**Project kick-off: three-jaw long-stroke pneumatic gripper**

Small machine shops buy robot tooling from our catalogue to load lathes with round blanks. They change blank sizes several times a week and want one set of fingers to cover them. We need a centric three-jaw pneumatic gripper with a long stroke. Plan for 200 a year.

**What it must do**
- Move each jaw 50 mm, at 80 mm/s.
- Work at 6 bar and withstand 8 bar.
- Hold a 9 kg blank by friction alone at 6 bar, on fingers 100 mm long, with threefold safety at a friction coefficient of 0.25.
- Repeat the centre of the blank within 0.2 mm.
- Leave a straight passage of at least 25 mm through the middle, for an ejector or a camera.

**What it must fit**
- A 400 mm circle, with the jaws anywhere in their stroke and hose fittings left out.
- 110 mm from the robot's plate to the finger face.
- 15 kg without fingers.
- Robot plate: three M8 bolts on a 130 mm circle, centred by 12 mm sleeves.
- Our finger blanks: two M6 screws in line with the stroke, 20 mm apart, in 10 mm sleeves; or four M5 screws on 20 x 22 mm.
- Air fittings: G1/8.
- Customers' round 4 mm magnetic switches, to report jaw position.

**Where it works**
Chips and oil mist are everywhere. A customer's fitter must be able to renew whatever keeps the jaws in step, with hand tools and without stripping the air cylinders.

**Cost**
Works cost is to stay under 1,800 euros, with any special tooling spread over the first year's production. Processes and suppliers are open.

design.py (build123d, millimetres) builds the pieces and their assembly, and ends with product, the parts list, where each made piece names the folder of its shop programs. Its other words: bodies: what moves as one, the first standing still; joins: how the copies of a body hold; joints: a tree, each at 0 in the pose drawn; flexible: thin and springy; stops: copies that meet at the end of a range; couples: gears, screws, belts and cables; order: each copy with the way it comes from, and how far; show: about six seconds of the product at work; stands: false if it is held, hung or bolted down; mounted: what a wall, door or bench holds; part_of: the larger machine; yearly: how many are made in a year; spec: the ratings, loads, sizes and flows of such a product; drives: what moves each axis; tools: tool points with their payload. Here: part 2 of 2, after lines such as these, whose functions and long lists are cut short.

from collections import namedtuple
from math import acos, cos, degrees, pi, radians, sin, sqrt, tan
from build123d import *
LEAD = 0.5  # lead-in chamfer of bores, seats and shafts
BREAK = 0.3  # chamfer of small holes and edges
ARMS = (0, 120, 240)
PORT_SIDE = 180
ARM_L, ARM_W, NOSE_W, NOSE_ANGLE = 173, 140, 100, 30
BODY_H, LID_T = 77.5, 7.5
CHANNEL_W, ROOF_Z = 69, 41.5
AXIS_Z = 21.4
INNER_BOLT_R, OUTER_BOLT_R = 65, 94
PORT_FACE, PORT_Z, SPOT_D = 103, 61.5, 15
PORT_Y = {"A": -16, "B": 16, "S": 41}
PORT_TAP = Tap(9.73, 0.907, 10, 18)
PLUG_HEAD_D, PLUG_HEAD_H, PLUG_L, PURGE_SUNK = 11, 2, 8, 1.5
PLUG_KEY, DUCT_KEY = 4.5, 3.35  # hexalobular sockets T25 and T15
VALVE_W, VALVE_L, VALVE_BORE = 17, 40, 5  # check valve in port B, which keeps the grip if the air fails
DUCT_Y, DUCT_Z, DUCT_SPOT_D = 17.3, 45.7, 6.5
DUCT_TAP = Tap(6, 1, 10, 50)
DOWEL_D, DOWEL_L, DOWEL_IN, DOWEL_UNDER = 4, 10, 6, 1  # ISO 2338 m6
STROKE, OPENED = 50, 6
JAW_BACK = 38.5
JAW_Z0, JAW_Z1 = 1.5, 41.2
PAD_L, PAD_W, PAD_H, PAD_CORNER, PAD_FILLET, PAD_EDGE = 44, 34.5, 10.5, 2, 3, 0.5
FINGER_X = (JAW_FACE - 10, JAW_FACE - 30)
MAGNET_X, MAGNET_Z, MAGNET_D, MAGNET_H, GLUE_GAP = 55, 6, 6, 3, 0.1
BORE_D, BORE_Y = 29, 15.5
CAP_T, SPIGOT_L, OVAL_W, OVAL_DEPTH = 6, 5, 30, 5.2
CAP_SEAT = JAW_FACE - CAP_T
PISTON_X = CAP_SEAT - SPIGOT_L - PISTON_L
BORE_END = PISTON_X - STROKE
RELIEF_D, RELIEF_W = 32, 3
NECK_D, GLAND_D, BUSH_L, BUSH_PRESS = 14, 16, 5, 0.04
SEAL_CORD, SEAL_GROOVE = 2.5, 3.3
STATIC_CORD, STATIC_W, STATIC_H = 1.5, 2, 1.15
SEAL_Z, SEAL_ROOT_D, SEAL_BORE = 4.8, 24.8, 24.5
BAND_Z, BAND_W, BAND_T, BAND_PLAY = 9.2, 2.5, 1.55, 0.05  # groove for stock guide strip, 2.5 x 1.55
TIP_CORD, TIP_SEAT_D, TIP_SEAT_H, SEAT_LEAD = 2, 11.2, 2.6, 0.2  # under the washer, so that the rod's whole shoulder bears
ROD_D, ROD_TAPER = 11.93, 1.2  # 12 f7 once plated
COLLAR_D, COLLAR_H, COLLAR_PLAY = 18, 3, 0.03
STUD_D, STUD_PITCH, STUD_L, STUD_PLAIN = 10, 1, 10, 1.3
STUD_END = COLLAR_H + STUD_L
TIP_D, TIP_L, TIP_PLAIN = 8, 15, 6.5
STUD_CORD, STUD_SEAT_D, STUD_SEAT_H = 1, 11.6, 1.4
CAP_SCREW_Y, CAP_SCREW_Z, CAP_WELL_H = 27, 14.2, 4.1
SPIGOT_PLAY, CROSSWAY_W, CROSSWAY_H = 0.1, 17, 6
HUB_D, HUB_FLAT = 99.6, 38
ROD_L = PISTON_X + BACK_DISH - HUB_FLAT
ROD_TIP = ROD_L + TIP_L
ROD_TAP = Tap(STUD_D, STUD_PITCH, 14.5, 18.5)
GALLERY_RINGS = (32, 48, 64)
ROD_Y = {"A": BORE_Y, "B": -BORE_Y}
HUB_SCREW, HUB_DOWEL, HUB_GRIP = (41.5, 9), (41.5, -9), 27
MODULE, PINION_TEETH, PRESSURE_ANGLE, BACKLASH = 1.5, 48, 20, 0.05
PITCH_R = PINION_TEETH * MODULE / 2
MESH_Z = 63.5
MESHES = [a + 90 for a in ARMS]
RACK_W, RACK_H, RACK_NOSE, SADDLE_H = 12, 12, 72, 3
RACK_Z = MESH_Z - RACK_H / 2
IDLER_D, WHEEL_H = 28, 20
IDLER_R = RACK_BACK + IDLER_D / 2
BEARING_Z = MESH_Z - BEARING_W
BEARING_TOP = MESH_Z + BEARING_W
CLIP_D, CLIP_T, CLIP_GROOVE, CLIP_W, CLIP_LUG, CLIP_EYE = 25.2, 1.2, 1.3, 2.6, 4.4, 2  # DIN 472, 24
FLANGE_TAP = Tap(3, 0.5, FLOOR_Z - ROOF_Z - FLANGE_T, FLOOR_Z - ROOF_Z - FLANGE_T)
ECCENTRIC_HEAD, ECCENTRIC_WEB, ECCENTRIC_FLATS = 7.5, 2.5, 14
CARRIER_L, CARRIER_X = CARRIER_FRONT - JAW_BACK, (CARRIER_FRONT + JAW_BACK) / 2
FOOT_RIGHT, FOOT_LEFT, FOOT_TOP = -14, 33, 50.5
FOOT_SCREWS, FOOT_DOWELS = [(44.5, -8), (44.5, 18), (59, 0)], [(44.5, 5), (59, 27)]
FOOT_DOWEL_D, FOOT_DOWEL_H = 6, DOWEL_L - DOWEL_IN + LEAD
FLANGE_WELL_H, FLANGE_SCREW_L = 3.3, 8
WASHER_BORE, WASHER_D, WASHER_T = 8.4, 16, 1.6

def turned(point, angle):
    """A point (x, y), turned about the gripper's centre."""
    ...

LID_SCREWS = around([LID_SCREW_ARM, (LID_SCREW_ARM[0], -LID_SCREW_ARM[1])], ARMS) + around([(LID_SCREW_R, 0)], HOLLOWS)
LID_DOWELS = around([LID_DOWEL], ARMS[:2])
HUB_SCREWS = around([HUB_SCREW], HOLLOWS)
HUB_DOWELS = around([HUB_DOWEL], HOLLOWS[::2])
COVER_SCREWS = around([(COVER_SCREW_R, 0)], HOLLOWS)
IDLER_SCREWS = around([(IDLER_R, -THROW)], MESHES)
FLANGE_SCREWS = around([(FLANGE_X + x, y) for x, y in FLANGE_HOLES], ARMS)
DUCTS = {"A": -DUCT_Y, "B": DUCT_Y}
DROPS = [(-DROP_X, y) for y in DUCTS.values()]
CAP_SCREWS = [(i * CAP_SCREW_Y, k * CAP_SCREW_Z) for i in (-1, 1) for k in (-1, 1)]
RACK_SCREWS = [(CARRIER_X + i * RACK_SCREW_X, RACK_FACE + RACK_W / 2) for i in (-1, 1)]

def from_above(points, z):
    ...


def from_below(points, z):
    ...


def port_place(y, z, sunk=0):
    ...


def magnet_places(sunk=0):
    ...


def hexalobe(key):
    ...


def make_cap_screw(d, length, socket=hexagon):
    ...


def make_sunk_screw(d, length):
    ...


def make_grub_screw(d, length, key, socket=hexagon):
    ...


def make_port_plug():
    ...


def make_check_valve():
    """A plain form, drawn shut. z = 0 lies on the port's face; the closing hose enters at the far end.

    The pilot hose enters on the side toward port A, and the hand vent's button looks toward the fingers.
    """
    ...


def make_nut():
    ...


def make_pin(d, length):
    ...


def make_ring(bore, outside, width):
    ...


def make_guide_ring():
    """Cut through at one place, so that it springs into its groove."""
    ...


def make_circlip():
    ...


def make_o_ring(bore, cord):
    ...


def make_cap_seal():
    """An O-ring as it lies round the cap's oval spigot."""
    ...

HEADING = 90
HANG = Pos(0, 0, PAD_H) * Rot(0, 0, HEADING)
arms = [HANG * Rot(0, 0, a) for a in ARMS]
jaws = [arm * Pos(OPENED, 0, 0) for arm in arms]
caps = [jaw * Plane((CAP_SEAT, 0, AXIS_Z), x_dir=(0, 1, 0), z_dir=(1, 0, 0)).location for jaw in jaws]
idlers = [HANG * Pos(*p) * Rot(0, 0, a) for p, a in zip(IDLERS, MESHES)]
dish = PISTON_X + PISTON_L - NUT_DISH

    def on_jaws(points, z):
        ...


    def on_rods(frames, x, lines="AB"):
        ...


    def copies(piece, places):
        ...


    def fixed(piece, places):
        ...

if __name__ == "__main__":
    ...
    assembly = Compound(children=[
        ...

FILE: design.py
        *copies(make_circlip(), [p * Pos(0, 0, BEARING_Z - CLIP_T) for p in idlers]),  # Circlip
        *fixed(make_cap_screw(3, FLANGE_SCREW_L, hexalobe), from_below(FLANGE_SCREWS, ROOF_Z + FLANGE_WELL_H)),  # Flange screw
        *fixed(make_cap_screw(5, 30), from_above(IDLER_SCREWS, BEARING_TOP + ECCENTRIC_WEB)),  # Idler screw
        *copies(make_cap_screw(6, 16), on_jaws(FOOT_SCREWS, FOOT_TOP)),  # Carrier screw
        *copies(make_cap_screw(6, 16), on_jaws(RACK_SCREWS, RACK_Z + RACK_H)),  # Rack screw
        *copies(make_cap_screw(4, 10), [c * Pos(x, y, CAP_T - CAP_WELL_H) for c in caps for x, y in CAP_SCREWS]),  # Cap screw
        *fixed(make_cap_screw(5, 35), from_below(HUB_SCREWS, ROOF_Z - HUB_GRIP)),  # Hub screw
        *fixed(make_sunk_screw(5, 16), from_above(LID_SCREWS, BODY_H + LID_T - BREAK)),  # Lid screw
        *fixed(make_sunk_screw(3, 8), from_below(COVER_SCREWS, 0)),  # Cover screw
        *fixed(make_pin(DOWEL_D, DOWEL_L), from_above(HUB_DOWELS, ROOF_Z - DOWEL_IN)),  # Hub dowel
        *fixed(make_pin(DOWEL_D, DOWEL_L), from_above(LID_DOWELS, BODY_H - DOWEL_IN)),  # Lid dowel
        *copies(make_pin(FOOT_DOWEL_D, DOWEL_L), on_jaws(FOOT_DOWELS, JAW_Z1 + DOWEL_IN - DOWEL_L)),  # Carrier dowel
        *copies(make_ring(WASHER_BORE, WASHER_D, WASHER_T), on_rods(arms, dish)),  # Piston washer
        *copies(make_nut(), on_rods(arms, dish + WASHER_T)),  # Piston nut
        *copies(make_pin(MAGNET_D, MAGNET_H), [j * p for j in jaws for p in magnet_places(MAGNET_H + GLUE_GAP)]),  # Magnet
        HANG * port_place(PORT_Y["A"], PORT_Z) * make_port_plug(),  # Port plug-1
        HANG * port_place(PORT_Y["B"], PORT_Z) * make_check_valve(),  # Check valve-1
        HANG * port_place(PORT_Y["S"], PORT_Z, PURGE_SUNK) * make_grub_screw(PORT_TAP.d, PLUG_L, 5),  # Purge plug-1
        *fixed(make_grub_screw(DUCT_TAP.d, PLUG_L, DUCT_KEY, hexalobe), [port_place(y, DUCT_Z) for y in DUCTS.values()]),  # Duct plug
        *fixed(make_grub_screw(5, 6, 2.5), from_above(DROPS, BODY_H + LID_T - LEAD)),  # Direct plug
        *copies(make_grub_screw(5, 6, 2.5), on_rods(arms, HUB_FLAT + ROD_TIP, "B")),  # Rod plug
        *copies(make_guide_ring(), on_rods(arms, PISTON_X + BAND_Z)),  # Guide ring
        *copies(make_o_ring(SEAL_BORE, SEAL_CORD), on_rods(arms, PISTON_X + SEAL_Z)),  # Piston seal
        *copies(make_o_ring(11.5, SEAL_CORD), on_rods(jaws, JAW_BACK + BUSH_L + SEAL_GROOVE / 2)),  # Rod seal
        *copies(make_o_ring(STUD_D, STUD_CORD), on_rods(arms, HUB_FLAT - COLLAR_H - STUD_SEAT_H / 2)),  # Foot seal
        *copies(make_o_ring(TIP_D, TIP_CORD), on_rods(arms, dish - TIP_SEAT_H / 2)),  # Tip seal
        *copies(make_cap_seal(), [c * Pos(0, 0, -SPIGOT_L / 2) for c in caps]),  # Cap seal
        HANG * Pos(0, 0, ROOF_Z - STATIC_H / 2) * make_o_ring(GALLERY_RINGS[0], STATIC_CORD),  # Inner gallery seal-1
        HANG * Pos(0, 0, ROOF_Z - STATIC_H / 2) * make_o_ring(GALLERY_RINGS[1], STATIC_CORD),  # Middle gallery seal-1
        HANG * Pos(0, 0, ROOF_Z - STATIC_H / 2) * make_o_ring(GALLERY_RINGS[2], STATIC_CORD),  # Outer gallery seal-1
        *fixed(make_o_ring(5, STATIC_CORD), from_above(DROPS, BODY_H - STATIC_H / 2)),  # Drop seal
    ])


def every(name, count):
    return [f"{name}-{k + 1}" for k in range(count)]


def share(name, n, each):
    """The copies that belong to the nth jaw or wheel."""
    return [f"{name}-{(n - 1) * each + k + 1}" for k in range(each)]


def world(x, y, z, angle=0):
    return [*turned((x, y), HEADING + angle), z + PAD_H]


def way(angle):
    return [*turned((1, 0), HEADING + angle), 0]


def pad_centre(angle, below=0):
    return world(sum(FINGER_X) / 2 + OPENED, 0, -PAD_H - below, angle)


def put(names, direction, travel):
    return {"put": [names] if isinstance(names, str) else names, "from": direction, "travel": travel}


UP, DOWN = [0, 0, 1], [0, 0, -1]
NUMBERED = list(enumerate(ARMS, 1))
BAR, MOST_BAR, PAYLOAD, FINGER_L = 6, 8, 9, 100
EFFICIENCY = 0.9  # what the seals leave; the guide's friction, which grows with the fingers' length, is left out
OPENING_AREA = 2 * pi / 4 * BORE_D ** 2
CLOSING_AREA = OPENING_AREA - 2 * pi / 4 * ROD_D ** 2
PISTON_FORCE = round(CLOSING_AREA * BAR / 10)
JAW_FORCE = round(EFFICIENCY * PISTON_FORCE)
# The worst load on the gears: one jaw is blocked at the highest pressure, and the other two open without friction.
# Tooth roots then bear 290 MPa and flanks 740 MPa; the pinion's bearings take 3.2 of 7.5 kN, an idler's 0.8 of 2.9 kN.
RACK_FORCE = round(2 * OPENING_AREA * MOST_BAR / 10)
IDLER_FORCE = round(RACK_FORCE * tan(radians(PRESSURE_ANGLE)))


def assembly_order():
    steps = [{"put": ["Housing-1"]}, put(every("Service cover", 3), DOWN, 80), put(every("Flange screw", 9), DOWN, 60)]

    # The rods are tightened to 15 N m
    hub = [{"put": ["Hub-1"]}, put(every("Hub dowel", 2), UP, 15),
           put([f"{ring} gallery seal-1" for ring in ("Inner", "Middle", "Outer")], UP, 10)]
    for n, a in NUMBERED:
        for k, name, plug in ((2 * n - 1, f"Opening rod-{n}", []), (2 * n, f"Closing rod-{n}", [put(f"Rod plug-{n}", way(a), 15)])):
            rod = [{"put": [name]}, *plug, put(f"Foot seal-{k}", way(a + 180), 15)]
            hub += [{"group": f"rod {k}", "steps": rod}, put(f"@rod {k}", way(a), 20)]
    steps += [{"group": "hub", "steps": hub}, put("@hub", DOWN, 60), put(every("Hub screw", 3), DOWN, 60)]

    # Seals pass the threads on fitting cones. The piston nuts are tightened to 10 N m, with the jaw half open
    # Of each pair of magnets, the one nearer the hub shows its north pole and the other its south pole
    for n, a in NUMBERED:
        jaw = [{"put": [f"Base jaw-{n}"]}, put(share("Rod seal", n, 2), way(a + 180), 30),
               put(share("Rod bush", n, 2), way(a + 180), 30),
               put(share("Magnet", 2 * n - 1, 2), way(a + 90), 15), put(share("Magnet", 2 * n, 2), way(a - 90), 15)]
        steps += [{"group": f"jaw {n}", "steps": jaw}, put(f"@jaw {n}", way(a), 155)]
        for k in (2 * n - 1, 2 * n):
            piston = [{"put": [f"Piston-{k}"]}, put(f"Piston seal-{k}", way(a + 180), 15), put(f"Guide ring-{k}", way(a), 15)]
            steps += [{"group": f"piston {k}", "steps": piston}, put(f"@piston {k}", way(a), 80)]
        cap = [{"put": [f"End cap-{n}"]}, put(f"Cap seal-{n}", way(a + 180), 10)]
        steps += [put(share(name, n, 2), way(a), 80) for name in ("Tip seal", "Piston washer", "Piston nut")]
        steps += [{"group": f"cap {n}", "steps": cap}, put(f"@cap {n}", way(a), 65), put(share("Cap screw", n, 4), way(a), 65)]

    lower, upper = ([f"Main inner ring-{k}", f"Main outer ring-{k}"] for k in (1, 2))
    pinion = [{"put": ["Pinion-1"]}, put(lower, DOWN, 15), put("Distance ring-1", UP, 20), put(upper, UP, 15)]
    steps += [{"group": "pinion", "steps": pinion}, put("@pinion", UP, 35), put("Distance ring-2", UP, 15), put(every("Spacer", 3), UP, 35)]

    # With all jaws pushed to the same stop, each rack's notch meets its saddle at the right tooth only.
    # The jaws are then closed on a mandrel, and the racks settle within their notches' play.
    # The screws of carriers and racks are of grade 12.9, and tightened to 14 N m; a rack's two hold 3.3 kN by friction
    for n, a in NUMBERED:
        carrier = [{"put": [f"Carrier-{n}"]}, put(share("Carrier dowel", n, 2), DOWN, 15)]
        steps += [{"group": f"carrier {n}", "steps": carrier}, put(f"@carrier {n}", UP, 45), put(share("Carrier screw", n, 3), UP, 50)]
    steps += [put(every("Rack", 3), UP, 30), put(every("Rack screw", 6), UP, 30)]

    for n, a in NUMBERED:
        idler = [{"put": [f"Idler-{n}"]}, *[put([f"Inner ring-{b}", f"Outer ring-{b}"], DOWN, 25) for b in (2 * n, 2 * n - 1)],
                 put(f"Circlip-{n}", DOWN, 10)]
        steps += [{"group": f"idler {n}", "steps": idler}, put(f"@idler {n}", UP, 35), put(f"Eccentric-{n}", UP, 45)]
    # The racks slide across their saddles to set the backlash; each eccentric is then turned until its idler touches
    steps.append(put(every("Idler screw", 3), UP, 45))

    return steps + [
        put(every("Lid dowel", 2) + every("Drop seal", 2), UP, 15), put("Lid-1", UP, 20),
        put(every("Lid screw", 9) + every("Direct plug", 2), UP, 25),
        put("Cover-1", DOWN, 20), put(every("Cover screw", 3), DOWN, 25),
        put(every("Duct plug", 2) + ["Port plug-1", "Purge plug-1"], way(PORT_SIDE), 40),
        put("Check valve-1", way(PORT_SIDE), 40)]


def o_ring(bore, cord):
    return {"bought": f"ORING {bore}x{cord}", "material": "rubber NBR"}


def male_thread(tap, length):
    return [{"male": True, "d": tap.d, "pitch": tap.pitch, "from": [0, 0, 0], "to": [0, 0, -length]}]


PLUG_THREAD = male_thread(PORT_TAP, PLUG_L)
ROD_THREADS = [{"male": True, "d": d, "pitch": STUD_PITCH, "from": [0, 0, a], "to": [0, 0, b]}
               for d, a, b in ((STUD_D, -STUD_END, -COLLAR_H - STUD_PLAIN), (TIP_D, ROD_TIP, ROD_L + TIP_PLAIN))]
HUB_THREADS = [{"male": False, "d": STUD_D, "pitch": STUD_PITCH, "from": [*turned((HUB_FLAT - COLLAR_H - STUD_SEAT_H, y), a), AXIS_Z],
                "to": [*turned((HUB_FLAT - ROD_TAP.depth, y), a), AXIS_Z]} for a in ARMS for y in ROD_Y.values()]
ALUMINIUM, STRONG_ALUMINIUM, STAINLESS = "aluminium 6061-T6", "aluminium 7075-T6", "stainless steel 303"
TEMPERED = "alloy steel 42CrMo4"  # bought quenched and tempered, about 30 HRC
MAIN_BEARING = {"bought": "ball bearing 6808-2RS 40x52x7", "material": "bearing steel 100Cr6", "finish": "steel"}
HARD_COAT, BLACK_ANODISED = "#ab9a80 anodised aluminium", "#1c1e20 anodised aluminium"

product = {
    "name": "Three-jaw long-stroke pneumatic gripper",
    "yearly": 200,
    "pieces": {
        "Housing": {"folder": "housing", "material": ALUMINIUM, "finish": HARD_COAT},
        "Lid": {"folder": "lid", "material": ALUMINIUM, "finish": "#8f857e anodised aluminium"},
        "Cover": {"folder": "cover", "material": "steel DC01", "finish": "#74797f paint"},
        "Hub": {"folder": "hub", "material": STRONG_ALUMINIUM, "finish": BLACK_ANODISED, "threads": HUB_THREADS},
        "Base jaw": {"folder": "base_jaw", "material": "case-hardening steel 16MnCr5", "finish": "#4b4f54 blackened steel"},
        "End cap": {"folder": "end_cap", "material": ALUMINIUM, "finish": BLACK_ANODISED},
        "Opening rod": {"folder": "opening_rod", "material": TEMPERED, "finish": "chrome", "threads": ROD_THREADS},
        "Closing rod": {"folder": "closing_rod", "material": TEMPERED, "finish": "chrome", "threads": ROD_THREADS},
        "Piston": {"folder": "piston", "material": STRONG_ALUMINIUM, "finish": "aluminium"},
        "Rod bush": {"folder": "rod_bush", "material": "phosphor bronze", "finish": "bronze"},
        "Carrier": {"folder": "carrier", "material": "steel C45", "finish": "blackened steel"},
        "Rack": {"folder": "rack", "material": TEMPERED, "finish": "blackened steel"},
        "Pinion": {"folder": "pinion", "material": TEMPERED, "finish": "blackened steel"},
        "Distance ring": {"folder": "distance_ring", "material": ALUMINIUM, "finish": "aluminium"},
        "Service cover": {"folder": "service_cover", "material": ALUMINIUM, "finish": HARD_COAT},
        "Idler": {"folder": "idler", "material": TEMPERED, "finish": "blackened steel"},
        "Eccentric": {"folder": "eccentric", "material": STAINLESS, "finish": "stainless steel"},
        "Spacer": {"folder": "spacer", "material": STAINLESS, "finish": "stainless steel"},
        "Main inner ring": {**MAIN_BEARING, "grams": 13},
        "Main outer ring": {**MAIN_BEARING, "grams": 20},
        "Inner ring": {"bought": "BEARING 6901"},
        "Outer ring": {"bought": "BEARING 6901"},
        "Circlip": {"bought": "circlip DIN 472 24x1.2", "material": "spring steel", "finish": "blackened steel", "flexible": True},
        "Flange screw": {"bought": "hexalobular socket cap screw ISO 14579 M3x8", "material": "stainless steel 304",
                         "finish": "stainless steel", "threads": male_thread(FLANGE_TAP, FLANGE_SCREW_L)},
        "Idler screw": {"bought": "ISO4762 M5x30"},
        "Carrier screw": {"bought": "ISO4762 M6x16"},
        "Rack screw": {"bought": "ISO4762 M6x16"},
        "Cap screw": {"bought": "ISO4762 M4x10", "finish": "stainless steel"},
        "Hub screw": {"bought": "ISO4762 M5x35"},
        "Lid screw": {"bought": "ISO10642 M5x16", "finish": "stainless steel"},
        "Cover screw": {"bought": "ISO10642 M3x8", "finish": "stainless steel"},
        "Hub dowel": {"bought": "ISO2338 4x10"},
        "Lid dowel": {"bought": "ISO2338 4x10"},
        "Carrier dowel": {"bought": "ISO2338 6x10"},
        "Piston washer": {"bought": "ISO7089 M8"},
        "Piston nut": {"bought": "ISO4032 M8x1"},
        "Magnet": {"bought": "MAGNET 6x3"},
        "Port plug": {"bought": "screw plug G1/8, hexalobular socket", "material": "mild steel S235", "finish": "zinc steel", "threads": PLUG_THREAD},
        "Check valve": {"bought": "pilot-operated check valve G1/8 with hand vent", "material": ALUMINIUM, "finish": BLACK_ANODISED,
                        "threads": PLUG_THREAD},
        "Purge plug": {"bought": "headless plug G1/8, hexagon socket", "material": "mild steel S235", "finish": "blackened steel", "threads": PLUG_THREAD},
        "Duct plug": {"bought": "headless plug M6x8, hexalobular socket", "material": "mild steel S235", "finish": "zinc steel",
                      "threads": male_thread(DUCT_TAP, PLUG_L)},
        "Direct plug": {"bought": "ISO4026 M5x6", "finish": "zinc steel"},
        "Rod plug": {"bought": "ISO4026 M5x6", "finish": "zinc steel"},
        "Guide ring": {"bought": "piston guide strip 2.5 x 1.55, filled PTFE", "material": "PTFE", "finish": "#5b4a3a plastic", "flexible": True},
        "Piston seal": o_ring(SEAL_BORE, SEAL_CORD),
        "Rod seal": o_ring(11.5, SEAL_CORD),
        "Foot seal": o_ring(STUD_D, STUD_CORD),
        "Tip seal": o_ring(TIP_D, TIP_CORD),
        "Cap seal": {"bought": "O-ring 46 x 1.5 NBR", "material": "rubber NBR", "finish": "black rubber"},
        "Inner gallery seal": o_ring(GALLERY_RINGS[0], STATIC_CORD),
        "Middle gallery seal": o_ring(GALLERY_RINGS[1], STATIC_CORD),
        "Outer gallery seal": o_ring(GALLERY_RINGS[2], STATIC_CORD),
        "Drop seal": o_ring(5, STATIC_CORD),
    },
    "bodies": {
        # The eccentrics turn only while the idlers are set, and are then clamped; they have no joint
        "frame": ["Housing-1"],
        **{f"jaw {n}": [f"{name}-{n}" for name in ("Base jaw", "End cap", "Cap seal", "Carrier", "Rack")]
           + [c for name in ("Rod bush", "Rod seal", "Carrier dowel", "Rack screw") for c in share(name, n, 2)]
           + share("Magnet", n, 4) + share("Cap screw", n, 4) + share("Carrier screw", n, 3) for n, a in NUMBERED},
        "pinion": ["Pinion-1", *every("Main outer ring", 2)],
        **{f"idler {n}": [f"Idler-{n}", f"Circlip-{n}", *share("Outer ring", n, 2)] for n, a in NUMBERED},
    },
    "joins": [
        *[[bush, f"Base jaw-{n}", "press"] for n, a in NUMBERED for bush in share("Rod bush", n, 2)],
        *[[magnet, f"Base jaw-{n}", "glue"] for n, a in NUMBERED for magnet in share("Magnet", n, 4)],
        *[[ring, f"Idler-{n}", "press"] for n, a in NUMBERED for ring in share("Outer ring", n, 2)],
        *[[ring, "Pinion-1", "press"] for ring in every("Main outer ring", 2)],
        *[[dowel, f"Carrier-{n}", "press"] for n, a in NUMBERED for dowel in share("Carrier dowel", n, 2)],
        *[[dowel, "Hub-1", "press"] for dowel in every("Hub dowel", 2)],
        *[[dowel, "Housing-1", "press"] for dowel in every("Lid dowel", 2)],
    ],
    "joints": [
        *[{"name": f"jaw {n}", "type": "slide", "on": "frame", "moves": f"jaw {n}", "at": world(PISTON_X, 0, AXIS_Z, a),
           "axis": way(a), "range": [-OPENED, STROKE - OPENED]} for n, a in NUMBERED],
        {"name": "pinion", "type": "hinge", "on": "frame", "moves": "pinion", "at": world(0, 0, MESH_Z), "axis": UP},
        *[{"name": f"idler {n}", "type": "hinge", "on": "frame", "moves": f"idler {n}",
           "at": world(0, IDLER_R, MESH_Z, a), "axis": UP} for n, a in NUMBERED],
    ],
    "stops": [{"joint": f"jaw {n}", "at": at, "between": [f"{name}-{n}", f"Piston-{2 * n}"]}
              for n, a in NUMBERED for at, name in ((-OPENED, "End cap"), (STROKE - OPENED, "Base jaw"))],
    # No jaw leads: each has its own cylinders, and the pinion ties all three; given as a chain from jaw 1
    "couples": [
        {"follows": "pinion", "drive": "jaw 1", "ratio": -degrees(1 / PITCH_R), "between": ["Pinion-1", "Rack-1"]},
        *[{"follows": f"jaw {n}", "drive": "pinion", "ratio": -radians(PITCH_R), "between": [f"Rack-{n}", "Pinion-1"]} for n in (2, 3)],
        *[{"follows": f"idler {n}", "drive": f"jaw {n}", "ratio": degrees(2 / IDLER_D),
           "between": [f"Idler-{n}", f"Rack-{n}"], "friction": True} for n, a in NUMBERED],
    ],
    # Two pistons drive each jaw, and open it a fifth harder; one piston and the closing force are named
    "drives": [{"joint": f"jaw {n}", "by": [f"Piston-{2 * n}", f"Base jaw-{n}"], "rated": JAW_FORCE,
                "peak": round(JAW_FORCE * MOST_BAR / BAR), "speed": 80} for n, a in NUMBERED],
    # The user's three fingers hold one workpiece; each pad is given a third of it
    "tools": [{"on": f"Base jaw-{n}", "at": pad_centre(a), "payload_kg": PAYLOAD / len(ARMS)} for n, a in NUMBERED],
    "order": assembly_order(),
    "show": [{"move": {"jaw 1": STROKE - OPENED}, "seconds": 1.2}, {"move": {"jaw 1": -OPENED}, "seconds": 1.4},
             {"move": {"jaw 1": STROKE - OPENED}, "seconds": 1.4}, {"move": {"jaw 1": 0}, "seconds": 1.6}],
    "stands": False,
    "mounted": ["Housing-1", "Lid-1"],
    "part_of": "industrial robot",
    # Supply: air at 2 to 8 bar from a 5/2 valve on the robot. The gripper has no electric part.
    "spec": {
        "grams": 12500,
        "size": [350, ARM_L + PORT_FACE + VALVE_L, PAD_H + BODY_H + LID_T],
        "mates": [["Housing-1", "G1/8"], ["Check valve-1", "G1/8"], ["Lid-1", f"PCD {2 * INNER_BOLT_R}"], ["Base jaw-1", "M6"]],
        "work": [{"drive": "jaw 1", "by": "fluid", "out": "jaw 1", "travel": STROKE, "newtons": JAW_FORCE, "rated": PISTON_FORCE}],
        "loads": [{"in": f"{name}-1", "bar": MOST_BAR} for name in ("Base jaw", "End cap", "Hub")]
        + [{"on": f"Base jaw-{n}", "newtons": PISTON_FORCE, "way": way(a), "at": pad_centre(a, FINGER_L)} for n, a in NUMBERED]
        + [{"on": "Rack-1", "newtons": RACK_FORCE, "way": way(0), "at": world(0, PITCH_R, MESH_Z)},
           {"on": "Carrier-1", "newtons": RACK_FORCE, "way": way(0), "at": world(CARRIER_X + OPENED, PITCH_R, MESH_Z)},
           {"on": "Pinion-1", "newtons": 1.5 * RACK_FORCE, "way": way(180), "at": world(0, 0, MESH_Z)},
           {"on": "Eccentric-1", "newtons": IDLER_FORCE, "way": way(MESHES[0]), "at": world(0, IDLER_R, MESH_Z)}],
        "flows": [{"of": "air", "bar": BAR, "in": world(PORT_TAP.depth - PORT_FACE, PORT_Y[line], PORT_Z),
                   "out": world(x + OPENED, 0, AXIS_Z, a), "open": {"jaw 1": 0}, "bore": 2}
                  for line, x in (("A", CAP_SEAT - SPIGOT_L + CROSSWAY_H / 2), ("B", BORE_END + RELIEF_W / 2)) for a in ARMS],
    },
}
